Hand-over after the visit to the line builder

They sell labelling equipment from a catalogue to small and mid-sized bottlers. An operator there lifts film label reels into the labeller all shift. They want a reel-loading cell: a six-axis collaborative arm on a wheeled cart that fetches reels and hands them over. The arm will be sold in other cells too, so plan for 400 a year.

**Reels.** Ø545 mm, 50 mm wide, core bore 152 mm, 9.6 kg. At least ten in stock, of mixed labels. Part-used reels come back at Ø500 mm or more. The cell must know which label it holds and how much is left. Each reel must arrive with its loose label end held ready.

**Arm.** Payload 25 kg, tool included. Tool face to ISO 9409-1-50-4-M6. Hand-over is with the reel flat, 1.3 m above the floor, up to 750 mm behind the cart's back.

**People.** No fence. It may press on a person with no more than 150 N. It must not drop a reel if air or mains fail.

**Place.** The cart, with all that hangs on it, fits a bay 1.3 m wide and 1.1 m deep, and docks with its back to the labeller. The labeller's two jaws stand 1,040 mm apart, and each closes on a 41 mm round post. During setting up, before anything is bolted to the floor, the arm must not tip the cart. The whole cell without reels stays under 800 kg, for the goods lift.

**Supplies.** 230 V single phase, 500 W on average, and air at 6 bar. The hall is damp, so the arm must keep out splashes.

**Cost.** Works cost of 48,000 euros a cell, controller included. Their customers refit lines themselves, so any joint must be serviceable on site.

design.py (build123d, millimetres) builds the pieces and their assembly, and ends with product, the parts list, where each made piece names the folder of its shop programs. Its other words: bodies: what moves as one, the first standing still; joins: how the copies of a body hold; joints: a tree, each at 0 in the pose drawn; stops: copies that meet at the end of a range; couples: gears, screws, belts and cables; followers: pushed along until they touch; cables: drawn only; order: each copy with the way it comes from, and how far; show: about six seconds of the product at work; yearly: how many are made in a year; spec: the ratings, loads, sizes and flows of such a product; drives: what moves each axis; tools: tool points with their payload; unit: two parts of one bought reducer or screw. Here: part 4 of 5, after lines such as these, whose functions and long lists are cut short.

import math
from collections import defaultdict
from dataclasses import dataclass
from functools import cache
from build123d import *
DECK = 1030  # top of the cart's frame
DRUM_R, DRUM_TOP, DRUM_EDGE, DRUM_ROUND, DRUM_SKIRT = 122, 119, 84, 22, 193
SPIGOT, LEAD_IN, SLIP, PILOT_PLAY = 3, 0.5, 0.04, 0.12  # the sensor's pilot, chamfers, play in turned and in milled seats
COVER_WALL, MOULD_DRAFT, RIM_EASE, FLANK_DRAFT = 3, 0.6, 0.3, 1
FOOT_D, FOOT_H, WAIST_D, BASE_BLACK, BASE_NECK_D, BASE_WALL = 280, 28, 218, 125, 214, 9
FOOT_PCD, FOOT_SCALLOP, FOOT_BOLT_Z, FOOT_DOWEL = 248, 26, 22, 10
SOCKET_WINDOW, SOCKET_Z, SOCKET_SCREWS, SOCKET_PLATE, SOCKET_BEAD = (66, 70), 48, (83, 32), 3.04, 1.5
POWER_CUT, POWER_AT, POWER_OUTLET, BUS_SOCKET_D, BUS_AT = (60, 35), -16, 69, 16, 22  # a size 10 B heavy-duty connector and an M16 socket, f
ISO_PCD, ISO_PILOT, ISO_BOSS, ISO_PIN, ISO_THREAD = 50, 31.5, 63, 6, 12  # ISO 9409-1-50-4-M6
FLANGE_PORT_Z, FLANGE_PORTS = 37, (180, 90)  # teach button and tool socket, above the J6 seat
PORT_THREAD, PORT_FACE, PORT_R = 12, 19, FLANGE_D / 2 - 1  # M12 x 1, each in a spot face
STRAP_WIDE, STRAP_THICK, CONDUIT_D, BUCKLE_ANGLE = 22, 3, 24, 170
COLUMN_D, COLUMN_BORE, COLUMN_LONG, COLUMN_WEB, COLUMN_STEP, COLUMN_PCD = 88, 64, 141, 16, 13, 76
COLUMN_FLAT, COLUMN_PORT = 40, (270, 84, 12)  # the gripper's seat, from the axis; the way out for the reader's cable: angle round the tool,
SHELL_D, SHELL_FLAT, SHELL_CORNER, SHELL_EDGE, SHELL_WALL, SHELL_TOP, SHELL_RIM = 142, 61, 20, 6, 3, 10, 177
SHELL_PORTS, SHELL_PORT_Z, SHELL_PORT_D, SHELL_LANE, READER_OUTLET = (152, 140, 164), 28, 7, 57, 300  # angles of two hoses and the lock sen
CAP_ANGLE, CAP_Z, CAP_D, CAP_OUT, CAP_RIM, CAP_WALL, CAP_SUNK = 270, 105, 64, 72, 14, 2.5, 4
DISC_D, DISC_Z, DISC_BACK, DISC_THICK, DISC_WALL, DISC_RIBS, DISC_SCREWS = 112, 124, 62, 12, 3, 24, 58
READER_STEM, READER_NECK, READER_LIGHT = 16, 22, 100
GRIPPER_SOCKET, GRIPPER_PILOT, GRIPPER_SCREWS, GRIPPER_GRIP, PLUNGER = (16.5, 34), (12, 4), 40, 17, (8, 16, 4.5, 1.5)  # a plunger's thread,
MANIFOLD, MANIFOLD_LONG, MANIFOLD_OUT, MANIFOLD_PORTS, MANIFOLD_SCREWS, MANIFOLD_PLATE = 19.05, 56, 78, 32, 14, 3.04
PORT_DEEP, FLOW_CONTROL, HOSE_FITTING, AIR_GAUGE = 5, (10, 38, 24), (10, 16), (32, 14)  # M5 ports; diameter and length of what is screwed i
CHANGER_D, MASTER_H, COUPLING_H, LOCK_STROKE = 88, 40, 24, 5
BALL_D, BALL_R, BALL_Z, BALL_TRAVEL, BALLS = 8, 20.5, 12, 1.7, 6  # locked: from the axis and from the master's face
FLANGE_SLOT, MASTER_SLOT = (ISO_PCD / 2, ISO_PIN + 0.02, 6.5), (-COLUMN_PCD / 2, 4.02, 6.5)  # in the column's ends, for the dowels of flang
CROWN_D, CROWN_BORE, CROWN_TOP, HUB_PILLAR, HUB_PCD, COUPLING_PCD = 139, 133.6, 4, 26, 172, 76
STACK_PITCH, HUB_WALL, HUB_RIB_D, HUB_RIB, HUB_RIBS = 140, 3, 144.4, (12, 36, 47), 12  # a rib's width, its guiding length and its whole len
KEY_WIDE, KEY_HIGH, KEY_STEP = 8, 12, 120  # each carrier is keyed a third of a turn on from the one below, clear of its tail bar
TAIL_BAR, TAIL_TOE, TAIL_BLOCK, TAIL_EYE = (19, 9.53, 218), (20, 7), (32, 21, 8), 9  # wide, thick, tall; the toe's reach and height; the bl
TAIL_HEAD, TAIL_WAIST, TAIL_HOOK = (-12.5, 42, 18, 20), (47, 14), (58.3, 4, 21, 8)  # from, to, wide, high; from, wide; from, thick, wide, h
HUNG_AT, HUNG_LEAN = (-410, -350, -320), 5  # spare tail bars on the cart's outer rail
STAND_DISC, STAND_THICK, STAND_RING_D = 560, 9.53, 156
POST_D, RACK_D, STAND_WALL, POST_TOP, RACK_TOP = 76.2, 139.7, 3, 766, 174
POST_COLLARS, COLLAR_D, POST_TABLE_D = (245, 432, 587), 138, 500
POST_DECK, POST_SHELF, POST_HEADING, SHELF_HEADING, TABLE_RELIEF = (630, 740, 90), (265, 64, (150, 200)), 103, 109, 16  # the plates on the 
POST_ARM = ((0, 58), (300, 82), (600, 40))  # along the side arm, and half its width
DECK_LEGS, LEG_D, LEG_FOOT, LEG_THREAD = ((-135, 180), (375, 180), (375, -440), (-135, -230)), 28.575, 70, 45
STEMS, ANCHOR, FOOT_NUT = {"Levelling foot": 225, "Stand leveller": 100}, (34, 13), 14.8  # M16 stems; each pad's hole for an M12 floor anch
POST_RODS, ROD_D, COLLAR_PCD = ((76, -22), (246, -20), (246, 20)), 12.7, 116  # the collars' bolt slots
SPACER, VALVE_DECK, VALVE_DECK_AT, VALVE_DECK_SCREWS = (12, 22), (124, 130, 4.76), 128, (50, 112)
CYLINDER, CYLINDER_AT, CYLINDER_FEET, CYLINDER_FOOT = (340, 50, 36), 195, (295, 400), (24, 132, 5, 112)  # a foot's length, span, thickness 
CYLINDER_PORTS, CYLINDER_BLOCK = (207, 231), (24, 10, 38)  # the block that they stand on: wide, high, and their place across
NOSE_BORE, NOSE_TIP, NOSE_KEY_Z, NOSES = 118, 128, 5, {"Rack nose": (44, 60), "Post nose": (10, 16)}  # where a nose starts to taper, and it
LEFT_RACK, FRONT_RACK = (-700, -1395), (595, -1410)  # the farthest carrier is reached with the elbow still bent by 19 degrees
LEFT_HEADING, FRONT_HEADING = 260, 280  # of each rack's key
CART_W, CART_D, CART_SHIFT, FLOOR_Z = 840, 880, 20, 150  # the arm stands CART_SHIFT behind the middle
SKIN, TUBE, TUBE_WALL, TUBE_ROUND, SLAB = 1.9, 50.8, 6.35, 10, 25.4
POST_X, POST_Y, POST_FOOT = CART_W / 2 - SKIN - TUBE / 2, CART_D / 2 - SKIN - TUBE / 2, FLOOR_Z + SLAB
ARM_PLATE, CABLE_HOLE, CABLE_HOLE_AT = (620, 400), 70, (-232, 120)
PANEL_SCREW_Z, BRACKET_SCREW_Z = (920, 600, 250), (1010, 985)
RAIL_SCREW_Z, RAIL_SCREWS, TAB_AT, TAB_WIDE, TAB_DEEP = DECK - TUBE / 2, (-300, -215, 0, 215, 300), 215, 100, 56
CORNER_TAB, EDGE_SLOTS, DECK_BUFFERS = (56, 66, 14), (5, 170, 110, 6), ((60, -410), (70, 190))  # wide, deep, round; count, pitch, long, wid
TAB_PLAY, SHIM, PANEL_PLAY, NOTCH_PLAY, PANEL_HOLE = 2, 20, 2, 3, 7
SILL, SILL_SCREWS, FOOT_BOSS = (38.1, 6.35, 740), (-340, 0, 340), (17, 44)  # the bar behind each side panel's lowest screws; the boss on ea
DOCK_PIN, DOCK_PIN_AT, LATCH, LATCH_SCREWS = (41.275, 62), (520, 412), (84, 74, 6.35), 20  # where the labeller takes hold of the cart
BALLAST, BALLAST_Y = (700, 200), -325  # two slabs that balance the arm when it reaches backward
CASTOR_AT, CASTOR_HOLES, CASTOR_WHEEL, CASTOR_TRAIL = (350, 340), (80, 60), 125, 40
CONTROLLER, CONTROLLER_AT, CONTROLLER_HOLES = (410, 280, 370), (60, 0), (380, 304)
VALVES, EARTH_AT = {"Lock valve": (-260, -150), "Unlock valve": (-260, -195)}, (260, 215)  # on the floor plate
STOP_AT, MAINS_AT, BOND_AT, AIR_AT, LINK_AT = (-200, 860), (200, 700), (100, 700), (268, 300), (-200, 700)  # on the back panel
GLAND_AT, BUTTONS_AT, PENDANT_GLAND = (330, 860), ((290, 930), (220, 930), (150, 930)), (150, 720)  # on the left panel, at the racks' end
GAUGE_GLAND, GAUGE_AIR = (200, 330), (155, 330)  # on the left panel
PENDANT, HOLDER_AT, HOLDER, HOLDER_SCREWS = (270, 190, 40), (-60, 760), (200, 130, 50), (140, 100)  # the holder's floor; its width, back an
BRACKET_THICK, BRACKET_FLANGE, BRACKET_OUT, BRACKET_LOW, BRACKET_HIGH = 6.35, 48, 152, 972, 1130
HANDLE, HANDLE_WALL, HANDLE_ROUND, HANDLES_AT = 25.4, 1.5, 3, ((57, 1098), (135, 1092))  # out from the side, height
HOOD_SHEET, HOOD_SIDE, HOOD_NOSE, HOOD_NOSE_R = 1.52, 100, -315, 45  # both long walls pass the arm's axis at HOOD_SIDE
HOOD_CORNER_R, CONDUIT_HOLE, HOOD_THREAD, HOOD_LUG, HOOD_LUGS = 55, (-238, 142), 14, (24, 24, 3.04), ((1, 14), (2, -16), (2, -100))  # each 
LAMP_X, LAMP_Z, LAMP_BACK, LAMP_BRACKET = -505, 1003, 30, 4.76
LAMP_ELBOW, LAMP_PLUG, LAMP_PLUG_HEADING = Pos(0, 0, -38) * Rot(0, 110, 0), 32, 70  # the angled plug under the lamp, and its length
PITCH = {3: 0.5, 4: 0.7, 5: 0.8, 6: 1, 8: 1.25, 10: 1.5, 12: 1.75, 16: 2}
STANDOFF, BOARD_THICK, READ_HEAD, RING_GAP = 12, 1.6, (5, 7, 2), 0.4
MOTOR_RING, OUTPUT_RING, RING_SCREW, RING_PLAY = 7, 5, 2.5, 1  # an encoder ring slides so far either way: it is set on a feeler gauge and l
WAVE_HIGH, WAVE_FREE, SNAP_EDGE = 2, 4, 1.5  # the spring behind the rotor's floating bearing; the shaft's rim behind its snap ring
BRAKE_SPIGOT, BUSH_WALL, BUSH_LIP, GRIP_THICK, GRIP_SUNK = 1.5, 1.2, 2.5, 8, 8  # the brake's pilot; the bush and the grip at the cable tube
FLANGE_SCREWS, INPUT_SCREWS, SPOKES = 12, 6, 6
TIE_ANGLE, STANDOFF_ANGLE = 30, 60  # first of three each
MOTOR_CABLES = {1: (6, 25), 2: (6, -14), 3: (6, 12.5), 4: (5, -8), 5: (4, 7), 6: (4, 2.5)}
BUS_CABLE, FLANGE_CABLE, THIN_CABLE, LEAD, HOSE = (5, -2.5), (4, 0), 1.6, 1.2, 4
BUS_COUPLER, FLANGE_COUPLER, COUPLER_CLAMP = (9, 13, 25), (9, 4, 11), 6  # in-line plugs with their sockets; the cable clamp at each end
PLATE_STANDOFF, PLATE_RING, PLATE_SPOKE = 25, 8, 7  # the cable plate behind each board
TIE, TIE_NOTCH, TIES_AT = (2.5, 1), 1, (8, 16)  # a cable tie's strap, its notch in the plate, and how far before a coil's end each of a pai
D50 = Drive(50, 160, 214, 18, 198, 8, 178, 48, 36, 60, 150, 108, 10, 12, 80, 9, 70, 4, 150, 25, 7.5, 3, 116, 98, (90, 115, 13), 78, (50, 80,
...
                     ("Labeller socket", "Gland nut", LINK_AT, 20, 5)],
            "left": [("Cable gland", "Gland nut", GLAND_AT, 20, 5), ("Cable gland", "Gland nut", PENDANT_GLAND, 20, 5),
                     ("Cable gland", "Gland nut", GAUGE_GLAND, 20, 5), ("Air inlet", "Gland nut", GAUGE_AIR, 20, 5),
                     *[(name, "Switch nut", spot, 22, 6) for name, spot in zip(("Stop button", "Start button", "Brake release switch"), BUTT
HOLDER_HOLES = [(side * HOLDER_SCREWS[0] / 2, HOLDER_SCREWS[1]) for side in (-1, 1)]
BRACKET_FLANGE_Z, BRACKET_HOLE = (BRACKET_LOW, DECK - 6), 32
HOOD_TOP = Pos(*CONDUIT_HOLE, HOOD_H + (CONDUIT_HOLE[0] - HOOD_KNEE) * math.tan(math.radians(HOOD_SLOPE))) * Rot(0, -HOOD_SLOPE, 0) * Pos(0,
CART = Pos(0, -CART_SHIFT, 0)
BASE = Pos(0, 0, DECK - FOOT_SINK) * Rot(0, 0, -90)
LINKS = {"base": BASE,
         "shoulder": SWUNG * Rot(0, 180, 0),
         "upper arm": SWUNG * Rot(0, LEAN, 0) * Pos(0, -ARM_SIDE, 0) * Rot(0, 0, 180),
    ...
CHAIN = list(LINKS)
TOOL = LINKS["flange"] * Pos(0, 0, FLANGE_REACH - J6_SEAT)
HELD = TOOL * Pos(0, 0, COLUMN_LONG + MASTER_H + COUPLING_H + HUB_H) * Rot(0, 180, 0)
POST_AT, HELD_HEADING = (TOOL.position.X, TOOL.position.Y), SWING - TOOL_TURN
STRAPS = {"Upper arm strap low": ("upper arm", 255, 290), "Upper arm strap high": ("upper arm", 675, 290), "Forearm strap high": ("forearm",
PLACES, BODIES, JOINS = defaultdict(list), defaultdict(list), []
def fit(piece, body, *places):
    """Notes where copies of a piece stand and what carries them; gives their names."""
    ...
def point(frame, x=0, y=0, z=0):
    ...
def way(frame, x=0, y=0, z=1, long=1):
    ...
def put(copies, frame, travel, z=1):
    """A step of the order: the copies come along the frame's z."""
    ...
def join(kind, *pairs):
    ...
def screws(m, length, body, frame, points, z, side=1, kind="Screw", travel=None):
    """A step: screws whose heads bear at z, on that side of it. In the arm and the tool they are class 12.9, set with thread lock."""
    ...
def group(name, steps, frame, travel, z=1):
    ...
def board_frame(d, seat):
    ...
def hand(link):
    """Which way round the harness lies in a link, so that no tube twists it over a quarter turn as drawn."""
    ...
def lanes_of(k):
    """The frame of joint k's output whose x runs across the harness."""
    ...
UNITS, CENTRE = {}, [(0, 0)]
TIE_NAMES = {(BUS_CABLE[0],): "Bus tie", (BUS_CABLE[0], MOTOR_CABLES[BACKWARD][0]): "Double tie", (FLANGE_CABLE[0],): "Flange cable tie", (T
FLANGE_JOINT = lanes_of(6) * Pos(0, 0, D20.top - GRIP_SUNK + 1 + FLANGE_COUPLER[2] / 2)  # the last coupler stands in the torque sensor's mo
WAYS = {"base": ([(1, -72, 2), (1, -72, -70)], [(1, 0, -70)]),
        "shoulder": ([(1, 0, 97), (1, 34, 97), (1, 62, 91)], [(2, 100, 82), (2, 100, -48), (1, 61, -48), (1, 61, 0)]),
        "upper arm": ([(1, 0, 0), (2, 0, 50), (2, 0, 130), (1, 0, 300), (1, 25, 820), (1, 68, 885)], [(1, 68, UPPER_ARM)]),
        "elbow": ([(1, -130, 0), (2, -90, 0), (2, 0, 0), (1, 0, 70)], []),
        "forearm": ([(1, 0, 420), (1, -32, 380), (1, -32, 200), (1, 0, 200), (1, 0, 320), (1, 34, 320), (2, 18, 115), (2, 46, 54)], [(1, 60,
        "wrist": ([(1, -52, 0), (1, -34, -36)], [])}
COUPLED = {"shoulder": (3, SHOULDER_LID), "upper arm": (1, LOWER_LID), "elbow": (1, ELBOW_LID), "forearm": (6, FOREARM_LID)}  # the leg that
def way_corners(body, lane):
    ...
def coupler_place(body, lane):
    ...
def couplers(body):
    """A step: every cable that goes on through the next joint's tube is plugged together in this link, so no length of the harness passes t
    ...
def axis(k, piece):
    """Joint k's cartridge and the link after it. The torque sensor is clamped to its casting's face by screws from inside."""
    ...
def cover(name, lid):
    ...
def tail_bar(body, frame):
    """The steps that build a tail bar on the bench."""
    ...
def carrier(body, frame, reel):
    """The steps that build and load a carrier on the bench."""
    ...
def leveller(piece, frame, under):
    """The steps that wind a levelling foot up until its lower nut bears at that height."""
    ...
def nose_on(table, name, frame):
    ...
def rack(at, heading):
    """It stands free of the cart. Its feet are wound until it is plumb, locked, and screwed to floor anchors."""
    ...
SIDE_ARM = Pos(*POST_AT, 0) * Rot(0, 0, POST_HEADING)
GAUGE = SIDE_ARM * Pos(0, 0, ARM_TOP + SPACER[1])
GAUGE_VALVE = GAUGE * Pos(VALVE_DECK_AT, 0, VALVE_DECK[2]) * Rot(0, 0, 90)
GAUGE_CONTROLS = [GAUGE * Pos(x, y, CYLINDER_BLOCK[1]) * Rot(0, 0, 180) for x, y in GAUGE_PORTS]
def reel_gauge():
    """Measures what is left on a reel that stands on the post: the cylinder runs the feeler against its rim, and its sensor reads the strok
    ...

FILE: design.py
def reel_post():
    """A tube with its plates welded on."""
    frame, (low, middle, high) = Pos(*POST_AT, 0), POST_COLLARS
    pieces = [("Post tube", low, 0), ("Post collar", low, 0), ("Post collar", middle, 0), ("Post shelf", middle + STAND_THICK, SHELF_HEADING),
              ("Post collar", high, 0), ("Post arm", high + STAND_THICK, POST_HEADING), ("Post table", POST_TOP - STAND_THICK, HELD_HEADING)]
    tube, *rings = [fit(piece, "base", frame * Pos(0, 0, z) * Rot(0, 0, turn)) for piece, z, turn in pieces]
    stays = fit("Post rod", "base", *[frame * Rot(0, 0, SHELF_HEADING) * Pos(x, y, ROD_FOOT) for x, y in POST_RODS])
    deck, legs = fit("Post deck", "base", frame * Pos(0, 0, low - STAND_THICK)), fit("Deck leg", "base", *[frame * Pos(x, y, LEG_FOOT) for x, y in DECK_LEGS])
    join("weld", *[(other, tube) for other in rings], *[([rod], [plate]) for rod in stays for plate in ("Post shelf-1", "Post arm-1")], *[([leg], deck) for leg in legs])
    column = [{"put": tube}, *[put(r, frame, POST_TUBE + 20) for r in rings], *nose_on(rings[-1], "Post nose", frame * Pos(0, 0, POST_TOP) * Rot(0, 0, HELD_HEADING)),
              put(stays, SIDE_ARM * radial(0, 0), POST_ARM[-1][0]), *reel_gauge()]
    steps = [{"put": deck}, put(legs, frame, 20, -1), *[step for x, y in DECK_LEGS for step in leveller("Stand leveller", frame * Pos(x, y, 0) * Rot(0, 0, 180 * (x < 0)), LEG_FOOT)],
             *group("post", column, frame, 20)]
    steps += [{"put": fit("Screw M8x20", "base", frame * Pos(x, y, low + STAND_THICK)), "path": [[0, 0, 25], way(frame, x, y, 0, 400)]} for x, y in circle(COLLAR_PCD, 4)]
    return group("post on its deck", steps, frame * radial(180, 0), 700)


def stack(at, below, heading, reels):
    steps = []
    for k, reel in enumerate(reels):
        frame = Pos(*at, RACK_TOP + k * STACK_PITCH) * Rot(0, 0, heading + k * KEY_STEP)
        hub, build = carrier("base", frame, reel)
        join("rests", (hub, below))
        steps, below = steps + group(hub[0] + " loaded", build, frame, 300), hub
    return steps


SIDES = {"front": CART * Pos(0, SKIN - CART_D / 2, 0) * Rot(90, 0, 0), "right": CART * Pos(CART_W / 2 - SKIN, 0, 0) * Rot(0, 0, 90) * Rot(90, 0, 0),
         "back": CART * Pos(0, CART_D / 2 - SKIN, 0) * Rot(0, 0, 180) * Rot(90, 0, 0), "left": CART * Pos(SKIN - CART_W / 2, 0, 0) * Rot(0, 0, -90) * Rot(90, 0, 0)}
PENDANT_AT = SIDES["left"] * Pos(HOLDER_AT[0], HOLDER_AT[1] + SKIN, 2 * SKIN + 4)
LAMP_ROOT = CART * Pos(0, -CART_D / 2 - TAB_PLAY, 0)
LAMP_AT = LAMP_ROOT * Pos(LAMP_X, LAMP_BACK, LAMP_Z) * Rot(0, 0, LAMP_PLUG_HEADING)
VALVES_AT = [CART * Pos(*spot, POST_FOOT) for spot in VALVES.values()]


def cart_frame():
    """The welded frame, with what stands in it and under it."""
    level = DECK - TUBE / 2
    floor = fit("Floor plate", "base", CART * Pos(0, 0, FLOOR_Z))
    posts = fit("Frame post", "base", *[CART * Pos(i * POST_X, j * POST_Y, POST_FOOT) * Rot(0, 0, 90 * k) for k, (i, j) in enumerate(((1, 1), (-1, 1), (-1, -1), (1, -1)))])
    lying = lambda turn, out, length: CART * Rot(0, 0, turn) * Pos(out, length / 2, level) * Rot(90, 0, 0)
    sides = fit("Side rail", "base", lying(0, POST_X, RAIL_Y), lying(180, POST_X, RAIL_Y))
    fronts = fit("Front rail", "base", lying(90, POST_Y, RAIL_X), lying(270, POST_Y, RAIL_X))
    cross = fit("Cross member", "base", *[lying(90, CART_SHIFT + side * (ARM_PLATE[1] + TUBE) / 2, RAIL_X) for side in (-1, 1)])
    plate = fit("Arm plate", "base", Pos(0, 0, DECK - SLAB))
    pairs = [(p, floor[0]) for p in posts] + [(r, posts[k]) for r, ks in zip(sides + fronts, ((0, 3), (1, 2), (0, 1), (2, 3))) for k in ks] + [(c, s) for c in cross for s in sides] + [(plate[0], c) for c in cross]
    slabs = fit("Ballast slab", "base", *[CART * Pos(0, BALLAST_Y, POST_FOOT + k * SLAB) for k in range(2)])
    sills = fit("Sill", "base", *[SIDES[side] * Plane((-SILL[2] / 2, SILL_Z, -SILL[1] / 2), x_dir=(0, 1, 0), z_dir=(1, 0, 0)).location for side in ("left", "right")])
    bosses = fit("Foot boss", "base", *[CART * Pos(x, y, POST_FOOT) for x, y in FEET])
    pairs += [*zip(slabs, floor + slabs), *[(piece, floor[0]) for piece in sills + bosses]]
    join("weld", *[([a], [b]) for a, b in pairs])  # MIG fillets
    steps = [{"put": floor}, put(slabs[:1], CART, 20), put(slabs[1:], CART, 20), put(sills + bosses, CART, 20), put(posts, CART, 20), put(sides, CART, 60), put(fronts, CART, 60), put(cross, CART, 60), put(plate, CART, 60)]
    for x, y in CASTORS:
        at = CART * Pos(x, y, FLOOR_Z) * Rot(0, 0, 180 * (x > 0))
        castor = fit("Castor fork", "base", at) + fit("Castor wheel", "base", at * Pos(CASTOR_TRAIL, 0, CASTOR_WHEEL / 2 + 1 - FLOOR_Z) * Rot(90, 0, 0))
        steps.append(put(castor, CART, 20, -1))
    steps.append(screws(8, 20, "base", CART, CASTOR_SCREWS, FLOOR_Z - 4, -1, travel=140))
    steps += [{"put": fit("Controller", "base", CART * Pos(*CONTROLLER_AT, POST_FOOT)), "from": [0, 1, 0], "travel": 650}, screws(6, 16, "base", CART, CONTROLLER_SCREWS, POST_FOOT + 3, travel=80),
              put(fit("Earth stud", "base", CART * Pos(*EARTH_AT, POST_FOOT)), CART, 80),
              *[put(fit(name, "base", place), CART, 80) for name, place in zip(VALVES, VALVES_AT)], screws(4, 40, "base", CART, VALVE_SCREWS, POST_FOOT + 30, travel=80)]
    skin, buffers = fit("Top skin", "base", CART * Pos(0, 0, DECK)), fit("Deck buffer", "base", *[Pos(x, y, DECK + SKIN) for x, y in DECK_BUFFERS])
    join("glue", *[([buffer], skin) for buffer in buffers])
    steps += [put(skin, CART, 80), put(buffers, CART, 20)]
    for k, frame in enumerate(SIDES.values()):
        steps += [put(fit("Tab shim", "base", *[frame * Pos(u, z, 0) for u, z in tab_screws(k)]), CART, 60, -1),
                  screws(5, 10, "base", frame, [(u, z) for u, z in tab_screws(k) if (k, u) != (0, -POST_X)], TAB_PLAY + SKIN, kind="Button screw")]
    return steps

def cart_dress():
    """Panels, handle, lamp and feet."""
    steps = []
    for side, frame in SIDES.items():
        panel, post, build = fit(f"{side.capitalize()} panel", "base", frame), POST_X if side in ("front", "back") else POST_Y, []
        for name, nut, spot, _, high in FITTINGS.get(side, ()):
            build += [put(fit(name, "base", frame * Pos(*spot, SKIN)), frame, 50), put(fit(nut, "base", frame * Pos(*spot, -high)), frame, 50, -1)]
        if side == "left":
            holder = frame * Pos(*HOLDER_AT, SKIN)
            build += [put(fit("Pendant holder", "base", holder), frame, 20), screws(5, 10, "base", holder, HOLDER_HOLES, SKIN, kind="Button screw"),
                      put(fit("Nut M5", "base", *[holder * Pos(u, v, -SKIN - 4.7) for u, v in HOLDER_HOLES]), frame, 20, -1)]
        if build:
            steps.append({"group": f"{side} panel", "steps": [{"put": panel}, *build]})
        steps.append({"put": [f"@{side} panel"] if build else panel, "path": [way(frame, long=20), [0, 0, 15], way(frame, long=200)]})  # over the lugs' bosses
        spots = [(s * post, z) for s in (-1, 1) for z in PANEL_SCREW_Z + BRACKET_SCREW_Z * (side == "left")] + [(x, RAIL_SCREW_Z) for x in RAIL_SCREWS[::2]] + PANEL_FOOT_SCREWS[side]
        steps.append(screws(5, 10, "base", frame, spots, SKIN, kind="Button screw"))
    pendant = fit("Teach pendant", "base", PENDANT_AT)
    join("rests", (pendant, ["Pendant holder-1"]))
    steps.append(put(pendant, CART, 60))
    brackets = fit("Handle bracket", "base", *[CART * Pos(CART_W / 2, side * POST_Y - BRACKET_HOLE, 0) for side in (-1, 1)])
    handles = fit("Handle", "base", *[CART * Pos(CART_W / 2 + out, POST_Y - BRACKET_HOLE, z) * Rot(90, 0, 0) for out, z in HANDLES_AT])
    join("weld", *[([h], [b]) for h in handles for b in brackets])
    steps += group("handle", [{"put": brackets}, put(handles, CART, 60)], SIDES["right"], 30)
    steps.append(screws(5, 16, "base", SIDES["right"], [(s * POST_Y, z) for s in (-1, 1) for z in BRACKET_SCREW_Z], SKIN + BRACKET_THICK, kind="Button screw"))
    # A spare tail bar hangs by its head, and swings in until the rail is caught between its block and its hook
    (out, z), lean = HANDLES_AT[1], math.radians(HUNG_LEAN)
    half = (HANDLE / 2 - HANDLE_ROUND) * (math.cos(lean) + math.sin(lean)) + HANDLE_ROUND
    for y in HUNG_AT:
        frame = CART * Pos(CART_W / 2 + out, y, z) * Rot(0, 0, 180) * Rot(0, -HUNG_LEAN, 0) * Pos(half - TAIL_HOOK[0], 0, half - TAIL_BAR[2])
        bar, head, build = tail_bar("base", frame)
        join("rests", (head, handles[1:]))
        steps += [{"group": bar[0] + " with clamp", "steps": build}, {"put": [f"@{bar[0]} with clamp"], "path": [way(frame, long=35), [100, 0, 0]]}]
    steps += [put(fit("Lamp bracket", "base", LAMP_ROOT), SIDES["front"], 60), screws(5, 16, "base", SIDES["front"], [(-POST_X, z) for z in BRACKET_SCREW_Z], TAB_PLAY + SKIN + LAMP_BRACKET, kind="Button screw"),
              put(fit("Dome lamp", "base", LAMP_AT), CART, 40), put(fit("Gland nut", "base", LAMP_AT * Pos(0, 0, -LAMP_BRACKET - 5) * Rot(0, 0, -LAMP_PLUG_HEADING)), CART, 35, -1), put(fit("Lamp plug", "base", LAMP_AT), CART, 15, -1)]
    for x, y in FEET:
        foot = CART * Pos(x, y, 0) * Rot(0, 0, -90)
        steps += [*leveller("Levelling foot", foot, FLOOR_Z), put(fit("Nut M16", "base", foot * Pos(0, 0, POST_FOOT + STAND_THICK)), foot, 55),
                  put(fit("Star knob", "base", foot * Pos(0, 0, STEMS["Levelling foot"] - 20)), foot, 25)]
    for x, y in DOCK_PINS:
        pin = CART * Pos(x, y, POST_FOOT)
        latch = pin * Pos(0, -LATCH_HOLES[0][1], DOCK_PIN[1])
        steps += [put(fit("Dock pin", "base", pin), pin, 20), screws(10, 40, "base", pin, CENTRE, -SLAB, -1),
                  put(fit("Dock latch", "base", latch), pin, 20), screws(5, 16, "base", latch, LATCH_HOLES, LATCH[2], kind="Button screw")]
    return steps


def arm():
    dowels, base = fit("Dowel 10x30", "base", *[BASE * Pos(x, y, -20) for x, y in circle(FOOT_PCD, 2, 0)]), fit("Base", "base", BASE)
    join("press", (dowels, ["Arm plate-1"]), (dowels[1:], ["Arm plate-1"]))
    face = BASE * SOCKET_FACE
    bus, bead = face * Pos(0, BUS_AT, 0), fit("Socket bead", "base", face)
    sockets = [{"put": fit("Socket plate", "base", face)}, put(fit("Bus socket", "base", bus * Pos(0, 0, SOCKET_PLATE)), face, 25), put(fit("Bus socket nut", "base", bus * Pos(0, 0, -4)), face, 20, -1)]
    steps = [put(dowels, BASE, 25), put(base, BASE, 20), screws(12, 45, "base", BASE, circle(FOOT_PCD, 4), FOOT_BOLT_Z), put(fit("Base band", "base", BASE * Pos(0, 0, BASE_BLACK)), BASE, 80)]
    join("glue", (["Base band-1"], base), (bead, base), (bead, ["Socket plate-1"]))
    steps += axis(1, "Shoulder")
    # J1's length of the harness ends in the motor connector's insert, which is drawn out through the base's window
    steps += [*group("sockets", sockets, face, 25), screws(4, 10, "base", face, PLATE_SCREWS, SOCKET_PLATE), put(bead, face, 25),
              put(fit("Motor connector", "base", face * Pos(0, POWER_AT, SOCKET_PLATE) * Rot(0, 0, 180)), face, 25)]
    steps += [{"put": fit("Screw M4x16", "base", face * Pos(x, y, SOCKET_PLATE + 4)), "path": [way(face, long=20), way(face, x, 0, 0, 400)]} for x, y in POWER_SCREWS]
    deck = Pos(0, 0, DECK + SKIN)
    grommet, top = fit("Cable grommet", "base", Pos(*CABLE_HOLE_AT, DECK)), deck * HOOD_TOP
    join("press", (grommet, ["Arm plate-1"]))
    wall, roof, lugs = fit("Hood", "base", deck), fit("Hood top", "base", deck), fit("Hood lug", "base", *moved(deck, LUG_PLACES))
    join("weld", (roof, wall), *[([lug], wall) for lug in lugs])  # TIG
    hood = [{"put": wall}, put(roof, deck, 50), put(lugs, deck, 10, -1), put(fit("Conduit fitting", "base", top), top, 15), put(fit("Socket nut", "base", top * Pos(0, 0, -HOOD_SHEET - 5)), top, 10, -1)]
    steps += [put(grommet, deck, 30), {"group": "hood", "steps": hood}, {"put": ["@hood"], "path": [[0, 0, 6], [-30, 0, 0], [0, 0, 94], [-250, 0, 0]]},
              screws(5, 16, "base", deck, HOOD_SCREWS, HOOD_LUG[2], travel=160)]
    for k, piece in enumerate(("Upper arm", "Elbow", "Forearm", "Wrist", "Tool flange"), 2):
        steps += axis(k, piece)
    steps += [couplers(body) for body in COUPLED]
    for name, lid in zip(("Shoulder", "Upper arm lower", "Upper arm top", "Elbow", "Forearm", "Wrist"), LIDS):
        steps += cover(name, lid)
    for name, (body, _, angle) in STRAPS.items():
        strap = fit(name, body, LINKS[body] * Rot(0, 0, angle))
        join("clamp", (strap, [body.capitalize() + "-1"]))
        steps.append({"put": strap, "in_place": "wound"})
    return steps


CHANGER = TOOL * Pos(0, 0, COLUMN_LONG)
BALL_WAYS = {f"ball {k + 1}": CHANGER * radial(360 * k / BALLS, MASTER_H + BALL_Z) for k in range(BALLS)}


MANIFOLD_AT = TOOL * Pos(0, MANIFOLD_OUT, SHELL_TOP - MANIFOLD_PLATE - MANIFOLD / 2) * Rot(0, 90, 0)


def tool_air():
    """The steps that build the manifold on its bracket."""
    plate = TOOL * Pos(0, 0, SHELL_TOP - MANIFOLD_PLATE)
    ports = [("Flow control", MANIFOLD_IN), ("Hose fitting", MANIFOLD_OUTLETS), ("Air gauge", [MANIFOLD_END])]
    return [{"put": fit("Air manifold", "flange", MANIFOLD_AT)}, put(fit("Manifold bracket", "flange", plate), TOOL, 10), screws(4, 10, "flange", plate, MANIFOLD_HOLES, MANIFOLD_PLATE),
            *[put(fit(name, "flange", *moved(MANIFOLD_AT, frames)), MANIFOLD_AT * frames[0], 10) for name, frames in ports]]


def tool():
    column, pin = fit("Tool column", "flange", TOOL), fit("Dowel 6x14", "flange", TOOL * Pos(ISO_PCD / 2, 0, -8))
    dowel = fit("Dowel 4x12", "flange", CHANGER * Pos(MASTER_SLOT[0], 0, -6))
    shell, skirt = fit("Tool shell", "flange", TOOL), fit("Tool skirt", "flange", TOOL * Pos(0, 0, SHELL_RIM))
    disc, seat, cap = TOOL * DISC_SEAT, TOOL * GRIPPER_SEAT, TOOL * CAP_SEAT
    join("glue", (skirt, shell))
    gripper = [{"put": fit("Tail gripper", "flange", seat)}, *[put(fit("Ball plunger", "flange", seat * frame * Pos(0, 0, SOCKET_SIDE + 0.1)), seat * frame, 22) for frame in PLUNGERS]]
    build = [{"put": column}, put(shell, TOOL, 200, -1), screws(4, 12, "flange", TOOL, circle(COLUMN_PCD, 4)[2:], SHELL_TOP, -1, "Button screw"),
             *group("manifold", tool_air(), TOOL, 30, -1), screws(4, 12, "flange", TOOL, BRACKET_SCREWS, SHELL_TOP - MANIFOLD_PLATE, -1, "Button screw"),
             put(fit("Code reader", "flange", disc), disc, 45), screws(4, 8, "flange", TOOL, READER_SCREW, DISC_Z + (READER_STEM - SLIP) / 2 + 8, kind="Set screw", travel=60),
             put(fit("Tool disc", "flange", disc), disc, 30), screws(3, 8, "flange", disc, circle(DISC_SCREWS, 2, 90), DISC_THICK, kind="Button screw"),
             *group("gripper", gripper, seat, 60), screws(5, 25, "flange", seat, circle(GRIPPER_SCREWS, 2, 0), GRIPPER_GRIP, travel=60), put(skirt, TOOL, 20),
             put(fit("Tool cap", "flange", cap), cap, 35), screws(5, 35, "flange", cap, CENTRE, CAP_HIGH - CAP_SUNK)]
    unit = fit("Changer master", "flange", CHANGER) + fit("Changer piston", "lock", CHANGER) + [fit("Changer ball", name, at * Pos(0, 0, BALL_R))[0] for name, at in BALL_WAYS.items()]
    # The carrier goes on with the balls let in
    unlocked = {"Changer piston-1": way(TOOL, z=-1, long=LOCK_STROKE), **{ball: way(at, z=-1, long=BALL_TRAVEL) for ball, at in zip(unit[2:], BALL_WAYS.values())}}
    build_carrier, lock_on = group("carrier", carrier("carrier", HELD, "Full reel")[1], TOOL, 30)
    return [put(pin, TOOL, 10), *group("tool", build, TOOL, 12), screws(6, 30, "flange", TOOL, circle(ISO_PCD, 4), COLUMN_WEB + 4),
            *group("changer", [{"put": unit}, put(dowel, TOOL, 10, -1)], TOOL, 60), screws(5, 40, "flange", CHANGER, circle(COLUMN_PCD, 4), MASTER_H - 10),
            build_carrier, {**lock_on, "aside": unlocked}]


LEFT_REELS, FRONT_REELS = ["Full reel"] * 3 + ["Part reel", "Blue reel", "Part reel", "Part reel"], ["Full reel"] * 5
ORDER = [*cart_frame(), *arm(), *cart_dress(), *tool(), *reel_post(), *rack(LEFT_RACK, LEFT_HEADING), *rack(FRONT_RACK, FRONT_HEADING),
         *stack(LEFT_RACK, ["Rack table-1"], LEFT_HEADING, LEFT_REELS), *stack(FRONT_RACK, ["Rack table-2"], FRONT_HEADING, FRONT_REELS)]

# ---------------------------------------------------------------- cables
CONDUIT_FITTING, CONDUIT_SAG = Pos(0, 0, DECK + SKIN) * HOOD_TOP, (274, 92, 470)  # the sag: angle round the upper arm, radius, place along it
CONDUIT_RISE = ((-175, 340, 1265), (-170, 325, 1510))
CONDUIT_LOOP = ((-300, -450, 1885), (-285, -415, 1665), (-420, -505, 1658), (-535, -495, 1935))
HOSE_LOOP = ((105, -115, -250), (88, -100, -102), (82, 62, -102))  # from the tool's top
HOSE_SLACK = ((-60, -55, -300), (-60, -130, -270))  # a bight behind the forearm, drawn out as J6 winds the hoses and the reader's cable round the wrist
HOSE_BIGHTS, READER_CABLE = (135, 150), 4  # how far the hoses from the manifold stand out from the tool's axis
READER_SASH = ((330, 64, -8), (0, 66, -20), (30, 66, -36), (60, 68, -58))  # the reader's cable round the flange: angle, radius, depth
CONTROLLER_TOP, SOCKET_FACE_AT = POST_FOOT + CONTROLLER[2], BASE * SOCKET_FACE


def cable(d, finish, corners, free=False):
    """A cable through (body, point) corners, each rounded to a little over three diameters, or as widely as it can hang if it is free or its corner is marked so."""
    points = [Vector(corner[1]) for corner in corners]
    legs = [(b - a).normalized() for a, b in zip(points, points[1:])]
    spans = [(b - a).length for a, b in zip(points, points[1:])]
    least = [0, *[3.1 * d * math.tan(math.radians(a.get_angle(b)) / 2) for a, b in zip(legs, legs[1:])], 0]
    through = [(corners[0][0], points[0], legs[0])]
    for n, ((body, _, *wide), p, a, b) in enumerate(zip(corners[1:], points[1:], legs, legs[1:]), 1):
        back = least[n]
        if (free or wide) and back > 0.5:
            back = max(back, min(min(0.49 * span, span - taken - 0.3) for span, taken in ((spans[n - 1], least[n - 1]), (spans[n], least[n + 1]))))
        through += [(body, p - a * back, a), (body, p + b * back, b)] if back > 0.5 else [(body, p, (a + b).normalized())]
    through.append((corners[-1][0], points[-1], legs[-1]))
    return {"d": d, "finish": finish, "through": [[body, [round(v, 2) for v in p], [round(v, 4) for v in a]] for body, p, a in through]}


def at(body, frame, *points):
    return [(body, point(frame, *p)) for p in points]


def lengths(d, finish, corners):
    """The lengths of a cable between its couplers, each of which stands as None among the corners."""
    cuts = [-1, *[n for n, corner in enumerate(corners) if corner is None], len(corners)]
    return [cable(d, finish, corners[a + 1:b]) for a, b in zip(cuts, cuts[1:])]


def harness(k, lane, coupler=None):
    """The way through the link before joint k. A cable with a coupler of that size goes on into the tube; the others stop short of it."""
    body = CHAIN[k - 1]
    corners = at(body, LINKS[body], *way_corners(body, lane))
    if not coupler:
        return corners[:len(WAYS[body][0])]
    if body in COUPLED:
        leg, half = COUPLED[body][0] + 1, coupler[2] / 2 + COUPLER_CLAMP
        first, second = at(body, coupler_place(body, lane), (0, 0, -half), (0, 0, half))
        corners[leg:leg] = [first, None, second]
    return corners


def across(k, lane):
    """Through joint k's tube, outward: the cable slides in the bush at the rear and is held by the grip in front."""
    axle, d = AXLES[k], AXLES[k].drive
    ends = at(axle.holder, UNITS[k]["seat"], (hand(axle.holder) * lane, 0, d.tube_z + 8)) + at(axle.carried, lanes_of(k), (lane, 0, d.top - GRIP_SUNK - GRIP_THICK - 6))
    return ends[::-1] if k == BACKWARD else ends


def plugged(k, end, rise=None):
    """The last two corners of a cable that comes from behind joint k to a point."""
    seat = Plane(UNITS[k]["seat"])
    x, y, z = seat.to_local_coords(Vector(end))
    behind = z - rise if rise else seat.to_local_coords(Vector(harness(k, 0)[-1][1])).Z
    return at(AXLES[k].holder, seat.location, (x, y, behind), (x, y, z))


COIL_MOUTH, COIL_LEAD_IN = 4, ((1.1, 110), (1.15, 55))  # a cable leaves the tube so many diameters off the axis; its next corners, in coil radii and degrees before the first turn


def coil(k, name, mouth, end=None, layer=0):
    """From a point in the mouth of joint k's tube to a plug. The cable winds toward the cable plate like a clock spring, and is tied down there before it leaves."""
    d, holder = AXLES[k].drive, AXLES[k].holder
    frame, (radius, turns), (side, cables) = Plane(board_frame(d, UNITS[k]["seat"])), d.coil, coiled(d)[name]
    thick, plug = cables[layer], frame.to_local_coords(Vector(end or board_plug(k, name)))
    level = BOARD_THICK + PLATE_STANDOFF + SKIN / 2 + side * (SKIN / 2 + sum(cables[:layer]) + thick / 2)
    pitch = 1.2 * (sum(cables) + TIE[1]) if side > 0 else -thick - 0.1
    tied, last = leaves_coil(d, plug_place(d, name).position) - 60, leaves_coil(d, plug) - 30
    last += 360 * (last < tied)
    corner = lambda r, angle, z: (r * math.cos(math.radians(angle)), r * math.sin(math.radians(angle)), z)
    height = lambda angle: level + pitch * max(tied - angle, 0) / 360 + side * 1.5 * TIE[1] * (angle < tied - 15)  # the free turns clear the ties
    first = last - 60 * math.ceil((last - tied - 60) / 60 + 6 * turns - 0.5)
    while abs(lean := math.sin(math.radians(first - 210))) < 0.86 or lean * mouth[1] < 0:  # it leaves the tube square to the flat harness
        first -= 60
    top = height(first)
    lead_in = [corner(max(COIL_MOUTH * thick, abs(mouth[1])), first - 210, top), *[corner(part * radius, first - before, top) for part, before in COIL_LEAD_IN]]
    wound = [corner(radius / math.cos(math.radians(30)), angle, height(angle)) for angle in (first + 60 * n for n in range(round((last - first) / 60) + 1))]
    start = (*mouth, d.board_z - d.tube_z + (BUSH_LIP + 2) * (side > 0))
    corners = at(holder, frame.location, start, *lead_in, *wound, (plug.X, plug.Y, level + 4 * side), tuple(plug))
    return [(*c, True) if 1 < n < len(corners) - 2 else c for n, c in enumerate(corners)]


def lane_mouth(k, lane):
    return hand(AXLES[k].holder) * lane, 0


def board_plug(k, name):
    d = UNITS[k]["drive"]
    return point(board_frame(d, UNITS[k]["seat"]) * plug_place(d, name), z=BOARD_THICK)


def from_socket(x, z, deep):
    return at("base", SOCKET_FACE_AT, (x, z, SOCKET_PLATE - deep), (x, z, -42))


def joint_cables(k):
    """Motor, the stator's three phases, brake, torque bridges, and the bus on to the next board. The backward joint takes motor and bus through its own tube."""
    u, (thick, lane), (bus_d, bus_lane) = UNITS[k], MOTOR_CABLES[k], BUS_CABLE
    d, seat, fixed, moving = u["drive"], u["seat"], AXLES[k].holder, AXLES[k].carried
    motor, socket = from_socket(lane, POWER_AT, 15), point(seat, d.lead[1], 0, d.brake_z - d.plug[2])
    for j in range(1, k + (k == BACKWARD)):
        motor += harness(j, lane, d.plug) + across(j, lane)
    motor += coil(k, "bus in", lane_mouth(k, lane), socket, 1) if k == BACKWARD else harness(k, lane) + plugged(k, socket)
    phases = [at(fixed, seat, *[(d.lead[1] + x, y, z) for z in (d.stack_z - d.stack - d.turns, d.brake_z + 4)]) for x, y in circle(0.45 * d.lead[0], 3, 0)]
    brake = plugged(k, point(seat, d.lead[1] + 1, -d.plug[1] / 2 - 2.2, d.brake_z), STANDOFF + BOARD_THICK + 12)[::-1] + plugged(k, board_plug(k, "brake"), 12)
    between, beside = lanes_of(k) * Rot(0, 0, d.gauge_angle), hand(fixed) * d.gauge_r
    bridge = at(moving, between, ((d.sensor[0] + d.sensor[1]) / 4, 0, d.top + 0.2), (d.gauge_r, 0, d.top + 0.2), (d.gauge_r, 0, d.top - GRIP_SUNK - GRIP_THICK - 6))
    bridge += at(fixed, seat, (0, beside, d.tube_z + 8)) + coil(k, "gauges", (0, -beside))
    runs = [*lengths(thick, "orange plastic", motor), *[cable(round(0.3 * d.lead[0], 1), "orange plastic", phase) for phase in phases], cable(THIN_CABLE, "blue plastic", brake), cable(THIN_CABLE, "white plastic", bridge)]
    if k < 6:
        bus = plugged(k, board_plug(k, "bus out"), 70)[::-1] if k == BACKWARD else coil(k, "bus out", lane_mouth(k, bus_lane))[::-1] + across(k, bus_lane)
        if k + 1 == BACKWARD:
            bus += harness(k + 1, bus_lane, BUS_COUPLER) + across(k + 1, bus_lane) + coil(k + 1, "bus in", lane_mouth(k + 1, bus_lane))
        else:
            bus += harness(k + 1, bus_lane) + plugged(k + 1, board_plug(k + 1, "bus in"))
        runs += lengths(bus_d, "violet plastic", bus)
    return runs


def flange_cables():
    """Six cores from J6's board to the coupler in front of its grip. The leads of button and socket go on round the flange's hollow, so they are plugged before it is seated."""
    (thick, lane), half, out = FLANGE_CABLE, FLANGE_COUPLER[2] / 2, UNITS[6]["out"]
    runs = [cable(thick, "black rubber", coil(6, "flange", lane_mouth(6, lane))[::-1] + across(6, lane) + at("flange", FLANGE_JOINT, (lane, 0, -half)))]
    for angle, side, finish in zip(FLANGE_PORTS, (1, -1), ("white plastic", "black rubber")):
        x, y, z = Plane(out).to_local_coords(Vector(point(FLANGE_JOINT, 2 * side, 0, half)))
        level = FLANGE_PORT_Z + 2
        loop = [(*circle(2 * r, 1, angle + side * turn)[0], level) for r, turn in ((22, 130), (24, 75), (17, 0), (PORT_R - 9, 0))]
        runs.append(cable(THIN_CABLE, finish, at("flange", out, (x, y, z), (x, y, level), *loop)))
    return runs


def holder(name, *offsets):
    body, z, angle = STRAPS[name]
    return at(body, LINKS[body] * Rot(0, 0, angle), *[(holder_r(body, z), 0, z + offset) for offset in offsets])


def dress():
    """The conduit, with the reader's cable and the two hoses that lock and free the changer."""
    conduit = at("base", CONDUIT_FITTING, (0, 0, 4), (0, 0, 110)) + at("base", Pos(), CONDUIT_RISE[0]) + at("shoulder", Pos(), CONDUIT_RISE[1]) + holder("Upper arm strap low", -42, 25)
    conduit += at("upper arm", LINKS["upper arm"] * Rot(0, 0, CONDUIT_SAG[0]), (CONDUIT_SAG[1], 0, CONDUIT_SAG[2])) + holder("Upper arm strap high", -25, 95)
    conduit += at("upper arm", Pos(), *CONDUIT_LOOP[:2]) + at("forearm", Pos(), *CONDUIT_LOOP[2:]) + holder("Forearm strap high", 120, -20) + holder("Forearm strap low", 20, -40)
    inside = [(body, Vector(p), Vector(a)) for body, p, a in cable(CONDUIT_D, "", conduit)["through"]]
    hatch = lambda x: at("base", Pos(*CABLE_HOLE_AT, DECK), (x, 21, -120), (x, 21, 25))
    hanging = lambda corners: [(*corner, True) for corner in corners]
    into_tool = lambda angle: hanging(at("flange", TOOL * Rot(0, 0, angle), (105, 0, SHELL_PORT_Z))) + at("flange", TOOL * Rot(0, 0, angle), (SHELL_LANE, 0, SHELL_PORT_Z), (SHELL_LANE, 0, COLUMN_LONG + 16), (CHANGER_D / 2, 0, COLUMN_LONG + 16))

    def strand(d, finish, shift, side, rise, end):
        """From the cart through the conduit and round the wrist."""
        rise = rise + [("base", Vector(point(CONDUIT_FITTING, z=-50)) + shift), ("base", inside[0][1] + shift)]
        fall = [("forearm", inside[-1][1] + shift), ("forearm", inside[-1][1] + inside[-1][2] * 15 + shift)]
        fall += [(body, point(TOOL, *[c + side * 2.5 for c in corner]), True) for body, corner in zip(["forearm"] * 3 + ["wrist"] * 2, HOSE_SLACK + HOSE_LOOP)]
        middle = [[body, [round(v, 2) for v in p + shift], list(a)] for body, p, a in inside[1:-1]]
        return {"d": d, "finish": finish, "through": cable(d, "", rise)["through"] + middle + cable(d, "", fall + end)["through"]}

    runs = [cable(CONDUIT_D, "black plastic", conduit)]
    runs.append(cable(HOSE, "black plastic", at("base", VALVES_AT[0], (8, 0, 30), (8, 0, 70)) + at("base", VALVES_AT[1], (-8, 0, 70), (-8, 0, 30))))  # the unlocking air passes both valves
    for side, valve, inlet, outlet, angle, bight in zip((-1, 1), VALVES_AT, MANIFOLD_IN, MANIFOLD_OUTLETS, SHELL_PORTS, HOSE_BIGHTS):
        end = at("flange", MANIFOLD_AT * inlet, (0, 0, FLOW_CONTROL[1] + 38 - side * 2.5), (0, 0, FLOW_CONTROL[1]))
        runs.append(strand(HOSE, "black plastic", Vector(1, -0.45, 0) * 2.2 * side - Vector(0.45, 1, 0) * 1.1, side, at("base", valve, (side * 8, 0, 30), (side * 8, 0, 400)) + hatch(side * 3 - 10), end))
        loop = at("flange", MANIFOLD_AT * outlet, (0, 0, HOSE_FITTING[1]), (0, 0, bight - MANIFOLD_OUT - MANIFOLD / 2)) + at("flange", TOOL, (-40, bight, SHELL_PORT_Z))
        runs.append(cable(HOSE, "black plastic", hanging(loop) + into_tool(angle)))
    angle, z, _ = COLUMN_PORT
    turn = lambda angle, r, z: (*circle(2 * r, 1, angle)[0], z)
    reader = [*[turn(*corner) for corner in READER_SASH[::-1]], turn(READER_OUTLET, SHELL_LANE, -2), turn(READER_OUTLET, SHELL_LANE, 30), turn(angle, 52, z - 26), turn(angle, 52, z), turn(angle, 0, z), turn(0, 0, DISC_Z), turn(0, COLUMN_BORE / 2, DISC_Z)]
    source = at("base", CART * Pos(*CONTROLLER_AT, CONTROLLER_TOP), (-130, 65, 0), (-130, 65, 160))
    runs.append(strand(READER_CABLE, "black rubber", Vector(0.45, 1, 0) * 2.2, 3, source + hatch(-1), at("flange", TOOL, *reader)))
    socket = LINKS["flange"] * radial(FLANGE_PORTS[1], FLANGE_PORT_Z)
    return runs + [cable(3.5, "black rubber", hanging(at("flange", socket, (0, 0, PORT_R + 24), (0, 0, 135)) + at("flange", TOOL, (-80, 110, SHELL_PORT_Z))) + into_tool(SHELL_PORTS[2]))]

def gauge_cables():
    """Air and one cable come from the cart, over the post's deck and up behind its tube; the cylinder's sensor is plugged in at the valve."""
    floor, rise = POST_COLLARS[0] + 22, FLOW_CONTROL[1] + 24
    runs = [cable(HOSE, "black plastic", at("base", GAUGE_VALVE, (x, 0, 30), (x, 0, rise + CYLINDER_BLOCK[1] - VALVE_DECK[2])) + at("base", control, (0, 0, rise), (0, 0, FLOW_CONTROL[1]))) for x, control in zip((-8, 8), GAUGE_CONTROLS[::-1])]
    runs.append(cable(3.5, "black rubber", at("base", GAUGE, (CYLINDER_AT, 18, 25), (CYLINDER_AT - 25, 18, 25)) + at("base", GAUGE_VALVE, (45, -36, 20), (45, -11, 20))))
    ends = [(GAUGE_AIR, at("base", GAUGE_VALVE, (-8, 11, 15), (-8, 50, 15), (95, 50, 15)), at("base", VALVES_AT[0], (8, 90, 15), (8, 11, 15)), "blue plastic"),
            (GAUGE_GLAND, at("base", GAUGE_VALVE, (60, 0, 20), (95, 0, 20)), at("base", CART * Pos(*CONTROLLER_AT, CONTROLLER_TOP), (-330, -20, 90), (-150, 10, 90), (-150, 10, 0)), "black rubber")]
    for k, (spot, start, end, finish) in enumerate(ends):
        down = at("base", SIDE_ARM, (50 + 8 * k, 62, POST_COLLARS[2] - 60), (50 + 8 * k, 62, floor), (260, -40 - 8 * k, floor))
        runs.append(cable(6, finish, start + at("base", GAUGE_VALVE, (95, 50 - 50 * k, -70)) + down + at("base", SIDES["left"], (*spot, 150 - 20 * k), (*spot, -60)) + end))
    return runs


def cart_cables():
    """The controller's sockets stand on its top"""
    port = lambda x, y, rise: at("base", CART * Pos(*CONTROLLER_AT, CONTROLLER_TOP), (x, y, rise), (x, y, 0))
    behind = lambda side, x, z, depth, more=60: at("base", SIDES[side], (x, z, SKIN - depth), (x, z, -depth - more))
    down = lambda out, y, z: at("base", SOCKET_FACE_AT, (-y, z, out), (-y, -220, out))
    outlet, bus_out = SOCKET_PLATE + POWER_OUTLET, SOCKET_PLATE + 48
    trunk = at("base", SOCKET_FACE_AT, (-58, POWER_AT, outlet)) + down(outlet, CABLE_HOLE_AT[1] + 3, POWER_AT)
    bus = at("base", SOCKET_FACE_AT, (0, BUS_AT, bus_out), (0, BUS_AT, bus_out + 48)) + down(bus_out + 48, CABLE_HOLE_AT[1] - 10, BUS_AT)
    pendant = at("base", PENDANT_AT, (PENDANT[0] / 2 - 18, 0, 20), (PENDANT[0] / 2 - 18, -330, 20)) + at("base", SIDES["left"], (PENDANT_GLAND[0], HOLDER_AT[1] - 330, 70), (*PENDANT_GLAND, 70), (*PENDANT_GLAND, -60))
    buttons = [cable(5, colour, behind("left", *spot, 45, 60 + 30 * k) + port(-180 + 30 * k, -75, 150)) for k, (spot, colour) in enumerate(zip(BUTTONS_AT, ("yellow plastic", "grey plastic", "grey plastic")))]
    valves = [cable(3.5, "grey plastic", at("base", valve, (45, 0, 38), (45, 0, 420 + 30 * k)) + port(-180 + 30 * k, -110, 50 + 30 * k)) for k, valve in enumerate(VALVES_AT)]
    lamp = at("base", LAMP_AT * LAMP_ELBOW, (0, 0, LAMP_PLUG), (0, 0, LAMP_PLUG + 55)) + at("base", SIDES["left"], *[(*GLAND_AT, z) for z in (58, -60)])
    return [cable(20, "orange plastic", trunk + port(-170, 90, 120)), cable(8, "violet plastic", bus + port(-170, 40, 120)), *buttons,
            cable(6, "black rubber", pendant + port(-180, -20, 80)), cable(6, "grey plastic", behind("back", *LINK_AT, 18, 100) + port(100, 110, 70)),
            cable(8, "black rubber", behind("back", *MAINS_AT, 18) + behind("back", -STOP_AT[0], STOP_AT[1] - 5, 45)[::-1]),
            cable(8, "black rubber", behind("back", -STOP_AT[0], STOP_AT[1] + 5, 45, 140) + port(-110, 110, 100)),
            cable(5, "yellow plastic", behind("back", *STOP_AT, 45) + port(140, 110, 100)),
            cable(3, "green plastic", at("base", CART * Pos(*EARTH_AT, POST_FOOT), (0, 0, 14), (0, 0, 420)) + port(180, 110, 50)),
            cable(3, "green plastic", behind("back", *BOND_AT, 12) + port(-60, 110, 100)),
            cable(6, "blue plastic", behind("back", *AIR_AT, 12, 400) + at("base", VALVES_AT[0], (-8, 60, 15), (-8, 11, 15))), *valves,
            cable(6, "black rubber", lamp + port(-150, -45, 120))]


def cables():
    first_bus = from_socket(0, BUS_AT, 18)[:1] + at("base", BASE, (0, -104, SOCKET_Z + BUS_AT), (-24, -82, 2)) + harness(1, -24)[1:] + plugged(1, board_plug(1, "bus in"))
    light = [cable(LEAD, finish, plugged(2, Vector(board_plug(2, "light")) + Vector(way(LINKS["shoulder"], 0, 0, side, 0.7)), 36 + side)[::-1] + at("shoulder", LINKS["shoulder"], *[(side, y, -47 + 2 * side) for y in (95, DRUM_R - COVER_WALL - 2)]))
             for side, finish in ((-1, "red plastic"), (1, "black plastic"))]
    return [*cart_cables(), cable(BUS_CABLE[0], "violet plastic", first_bus), *[c for k in UNITS for c in joint_cables(k)], *light, *flange_cables(), *dress(), *gauge_cables()]


WHITE, GREEN, BLACK, CART_GREY, TOOL_GREY = "#f2f1ea paint", "#5fbf12 paint", "#141414 paint", "#c4cac4 paint", "#55534e plastic"
PIECES = {}


def made(material, finish, *names, **more):
    PIECES.update({name: {"folder": name.lower().replace(" ", "_"), "material": material, "finish": finish, **more} for name in names})


def bought(name, what, material, finish, grams, **more):
    PIECES[name] = {"bought": what, "material": material, "finish": finish, "grams": grams, **more}


def threads(points, m, start, end, male=False, pitch=None):
    return [{"male": male, "d": m, "pitch": pitch or PITCH[m], "from": [x, y, start], "to": [x, y, end]} for x, y in points]


made("aluminium A356", BLACK, "Base")
made("aluminium A356", WHITE, "Shoulder", "Upper arm", "Elbow", "Forearm", "Wrist")
made("ABS", WHITE, *[n for n in PLACES if n.endswith(" cover")])
made("foam", "black rubber", *[n for n in PLACES if n.endswith(" gasket")])
made("ABS", GREEN, "Base band", "Elbow band", "Wrist band")
made("PC", "#c8ffd0 plastic", "Light strip")
made("aluminium 6061-T6", "black anodised", "Tool flange", "Tail gripper")
made("aluminium 6061-T6", "aluminium", "Tool column", "Socket plate")  # the plate is bare and lies on a masked face: it earths the base
made("aluminium 6061-T6", "aluminium", "Air manifold")
made("ABS", TOOL_GREY, "Tool shell", "Tool skirt", "Tool cap")
made("stainless steel 304", "stainless steel", "Hood", "Hood top", "Hood lug")
made("stainless steel 304", "blackened steel", "Tail bar")
made("PA6-GF30", TOOL_GREY, "Carrier hub", "Tail head")
made("PC", "#a5a39b plastic", "Tool disc")
made("aluminium 5052-H32", "aluminium", "Carrier plate", "Manifold bracket")
made("stainless spring steel 301", "blackened steel", "Tail jaw", flexible=True)
made("mild steel S235", "zinc steel", "Backing ring", "Dock pin")
made("mild steel S235", "#e2591c paint", "Dock latch")
made("mild steel S235", CART_GREY, "Floor plate", "Ballast slab", "Arm plate", "Frame post", "Front rail", "Side rail", "Cross member", "Sill", "Foot boss", "Handle", "Handle bracket", "Post deck", "Deck leg")
made("steel DC01", CART_GREY, "Top skin", "Front panel", "Back panel", "Left panel", "Right panel", "Pendant holder")
made("mild steel S235", BLACK, "Lamp bracket", "Valve deck")
made("mild steel S235", "#7d8082 paint", "Stand foot", "Post tube", "Rack tube", "Post collar", "Post table", "Rack table", *NOSES, "Post shelf", "Post rod", "Post arm")
made("mild steel S235", "#4a4c4b paint", "Feeler foot", "Post upright", "Post bracket")
# Allowed tilt of each output bearing in N m, lasting; it bears 1.5 times that in a stop, and over 5 times at rest
TILT = {50: 1127, 40: 849, 32: 580, 25: 258, 20: 187}
for d in DRIVES:
    n, bore = d.size, d.bearing[0]
    made("aluminium 6061-T6", "aluminium", f"Motor case {n}")
    made("steel C45", "bright steel", f"Rotor shaft {n}")
    made("alloy steel 42CrMo4", "bright steel", f"Torque sensor {n}")
    made("stainless steel 304", "stainless steel", f"Cable tube {n}")
    made("FR4", "green", f"Joint board {n}")
    made("rubber EPDM", "black rubber", f"Cable grip {n}")
    made("steel DC01", "zinc steel", f"Cable plate {n}")
    gear = f"strain wave reducer with crossed roller bearing, high-torque hollow unit {n}, {d.ratio} to 1, {d.torques[3]} N m average, {d.torques[4]} N m peak, {TILT[n]} N m tilt, bore {d.bore}"
    bought(f"Reducer housing {n}", gear, "alloy steel", "grey steel", d.grams[0], threads=threads(circle(d.tie_pcd, 3, TIE_ANGLE), d.tie_screw, -d.depth, 3 * d.tie_screw - d.depth))
    bought(f"Reducer output {n}", gear, "bearing steel", "bright steel", d.grams[1], threads=threads(circle(d.out_pcd, d.count), d.out_screw, d.out_z, d.out_z - 2 * d.out_screw))
    bought(f"Reducer input {n}", gear, "alloy steel", "bright steel", d.grams[2], threads=threads(circle(d.in_pcd, INPUT_SCREWS), d.in_screw, d.in_z, d.in_z + 2.5 * d.in_screw))
    motor = f"frameless servo motor {d.stator} x {d.stack}, bore {d.rotor}, {d.torques[0]} N m, {d.torques[1]} N m peak, 200 V winding, 3200 rpm"
    bought(f"Motor stator {n}", motor, "laminated silicon steel and copper", "copper", d.grams[3])
    bought(f"Motor rotor {n}", motor, "steel ring with neodymium magnets", "nickel", d.grams[4])
    for side in ("outer", "inner"):
        bought(f"Bearing {side} ring {n}", "thin section ball bearing {} x {} x {}, sealed".format(*d.bearing), "bearing steel", "bright steel", round((d.bearing[1] ** 2 - bore ** 2) * d.bearing[2] / 450))
        small, large, wide = d.tube_bearing
        bought(f"Tube bearing {side} ring {n}", f"deep groove ball bearing {small} x {large} x {wide}, shielded", "bearing steel", "bright steel", round((large ** 2 - small ** 2) * wide / 450))
    thick, waves, newtons = d.wave
    bought(f"Wave spring {n}", f"wave spring washer for a bearing of {d.bearing[1]}, {d.bearing[1] - 0.4:g} x {d.wave_bore:.1f} x {thick}, {waves} waves, free height {WAVE_FREE}, {newtons} N at {WAVE_HIGH}",
           "spring steel", "bright steel", round((d.bearing[1] ** 2 - d.wave_bore ** 2) * thick / 170, 1))
    bought(f"Snap ring {n}", f"bore circlip without lugs, SB {large} x {d.snap[0]}, groove {d.snap_d:.1f} x {d.snap[1]}", "spring steel", "blackened steel", round(large * d.snap[0] ** 2 / 28, 1), flexible=True)
    brake = f"spring-applied brake {d.torques[2]} N m, 24 V {d.brake_watts} W, hollow, bore {bore}"
    bought(f"Brake body {n}", brake, "mild steel S235", "zinc steel", d.grams[5], threads=threads(circle(d.board_pcd, 3, STANDOFF_ANGLE), 3, d.brake_z, d.brake_z + 6.8))
    bought(f"Brake disc {n}", brake, "steel hub with linings", "black linings", round(d.grams[5] / 9))
    for name, kind, (inner, outer, low, high) in (("Motor", "single-turn", motor_ring(d)), ("Output", "absolute", output_ring(d))):
        bought(f"{name} encoder ring {n}", f"{kind} magnetic encoder ring, axial, on a set screw hub, bore {inner:g}", "steel", "black plastic", round((outer ** 2 - inner ** 2) * (high - low) / 180),
               threads=[{"male": False, "d": 3, "pitch": PITCH[3], "from": [outer / 2, 0, high - RING_SCREW], "to": [inner / 2, 0, high - RING_SCREW]}])
    bought(f"Edge bush {n}", f"cable bushing with rounded mouth, for a bore of {d.tube_bore:.0f}", "PA6", "black plastic", round(d.tube_bore / 12))
    bought(f"Strain gauge ring {n}", f"two strain gauge full bridges 1000 ohm, shear pattern, on a polyimide ring, {(d.sensor[0] + d.sensor[1]) / 2:g}", "polyimide", "#c88a1e plastic", 1)
    bought(f"Motor plug {n}", f"keyed motor plug and socket, 4 poles, 400 V {max(5, round(d.torques[1]))} A", "PA6", "white plastic", round(math.prod(d.plug) / 600))
    if d is not D50:
        bought(f"Motor coupler {n}", f"keyed in-line plug and socket with cable clamps, 4 poles, 400 V {max(5, round(d.torques[1]))} A, coding {n}", "PA6", "white plastic", round(math.prod(d.plug) / 500))
    bought(f"Joint seal {n}", "rotary shaft seal {} x {} x {}".format(*d.seal[:3]), "rubber NBR", "black rubber", round(d.seal[0] / 6))
for name in PLACES:
    kind, _, size = name.rpartition(" ")
    if kind in ("Screw", "Button screw", "Set screw", "Dowel"):
        PIECES[name] = {"bought": {"Screw": "ISO4762 ", "Button screw": "ISO7380 ", "Set screw": "ISO4026 ", "Dowel": "ISO2338 "}[kind] + size}
    if name in STRAPS:
        bought(name, "rubber conduit strap with holder, 22 wide, for corrugated conduit 24", "rubber EPDM", "black rubber", 70)
PIECES.update({f"Nut M{m}": {"bought": f"ISO4032 M{m}"} for m in (5, 6, 16)})
bought("Encoder read head", "magnetic encoder read head 3.3 V, BiSS", "epoxy", "black plastic", 0.3)
for name, high in (("Standoff", STANDOFF), ("Plate standoff", PLATE_STANDOFF)):
    bought(name, f"brass standoff M3 x {high} with a stud of 6", "brass", "brass", round(0.22 * high, 1), threads=threads(CENTRE, 3, 0, -6, True) + threads(CENTRE, 3, high, high - 7))
for name in TIE_NAMES.values():
    bought(name, "cable tie 2.5 x 100, nylon, 80 N", "pa66", "natural white nylon", 0.3, flexible=True)
bought("Bus coupler", "keyed in-line plug and socket with cable clamps, 8 poles, 60 V 5 A", "PA6", "black plastic", 6)
bought("Flange coupler", "keyed in-line plug and socket, 6 poles at 1.25, 50 V 1 A", "PA6", "white plastic", 0.5)
bought("Light module", "LED strip 24 V 1 W, green", "polyimide", "white plastic", 2)
bought("Motor connector", "heavy-duty rectangular connector size 10 B with side-entry hood, 6 poles 40 A, 12 poles 16 A and earth, 500 V", "aluminium", "grey steel", 450)
for name, m, what in (("Bus socket", BUS_SOCKET_D, "8 poles, 60 V 5 A"), ("Labeller socket", 20, "19 poles, 60 V 3 A")):
    bought(name, f"keyed circular socket M{m} with cable plug, {what}", "brass", "nickel", 4 * m, threads=threads(CENTRE, m, 0, -18, True, 1.5))
bought("Bus socket nut", "lock nut M16 x 1.5", "brass", "nickel", 5, threads=threads(CENTRE, BUS_SOCKET_D, 0, 4, False, 1.5))
bought("Socket bead", f"neutral-cure silicone sealant, a bead of {SOCKET_BEAD} laid by hand", "rubber silicone", "black rubber", 1, flexible=True)
bought("Mains inlet", "keyed mains inlet M25 with cable plug, 2 poles and earth, 230 V 16 A", "brass", "nickel", 150, threads=threads(CENTRE, 25, 0, -18, True, 1.5))
bought("Cable gland", "cable gland M20 x 1.5 with strain relief", "brass", "nickel", 30, threads=threads(CENTRE, 20, 0, -12, True, 1.5))
PIECES["Air inlet"] = {**PIECES["Cable gland"], "bought": "bulkhead push-in fitting M20 x 1.5 for 6 hose, 10 bar"}
bought("Conduit fitting", "conduit gland M25 x 1.5 with strain relief, for corrugated conduit 24", "PA6", "black plastic", 18, threads=threads(CENTRE, 25, 0, -12, True, 1.5))
bought("Cable grommet", "sleeve grommet for a 70 hole", "rubber EPDM", "black rubber", 35)
bought("Socket nut", "lock nut M25 x 1.5", "brass", "nickel", 10, threads=threads(CENTRE, 25, 0, 5, False, 1.5))
bought("Tool socket", "keyed circular socket M12 x 1 with flying leads, 4 poles, 24 V 2 A", "brass", "nickel", 25, threads=threads(CENTRE, PORT_THREAD, 0, -9, True, 1))
bought("Teach button", "sealed push button M12 x 1 with flying leads, 24 V", "stainless steel", "stainless steel", 10, threads=threads(CENTRE, PORT_THREAD, 0, -9, True, 1))
BALL_LOCK = "air cylinder 56 x 5 in a ball-lock tool changer 88 with guide pins, 25 kg, 100 N m, 6 bar, stays locked without air, two lock sensors 24 V"
bought("Changer master", BALL_LOCK, "aluminium and steel", "black anodised", 620)
bought("Changer piston", BALL_LOCK, "steel", "bright steel", 170)
bought("Changer ball", BALL_LOCK, "bearing steel", "bright steel", 2)
bought("Carrier coupling", "tool plate with guide bushes for the ball-lock changer 88", "aluminium and steel", "black anodised", 280, threads=threads(circle(COUPLING_PCD, 3, 0), 5, COUPLING_H, COUPLING_H - 12))
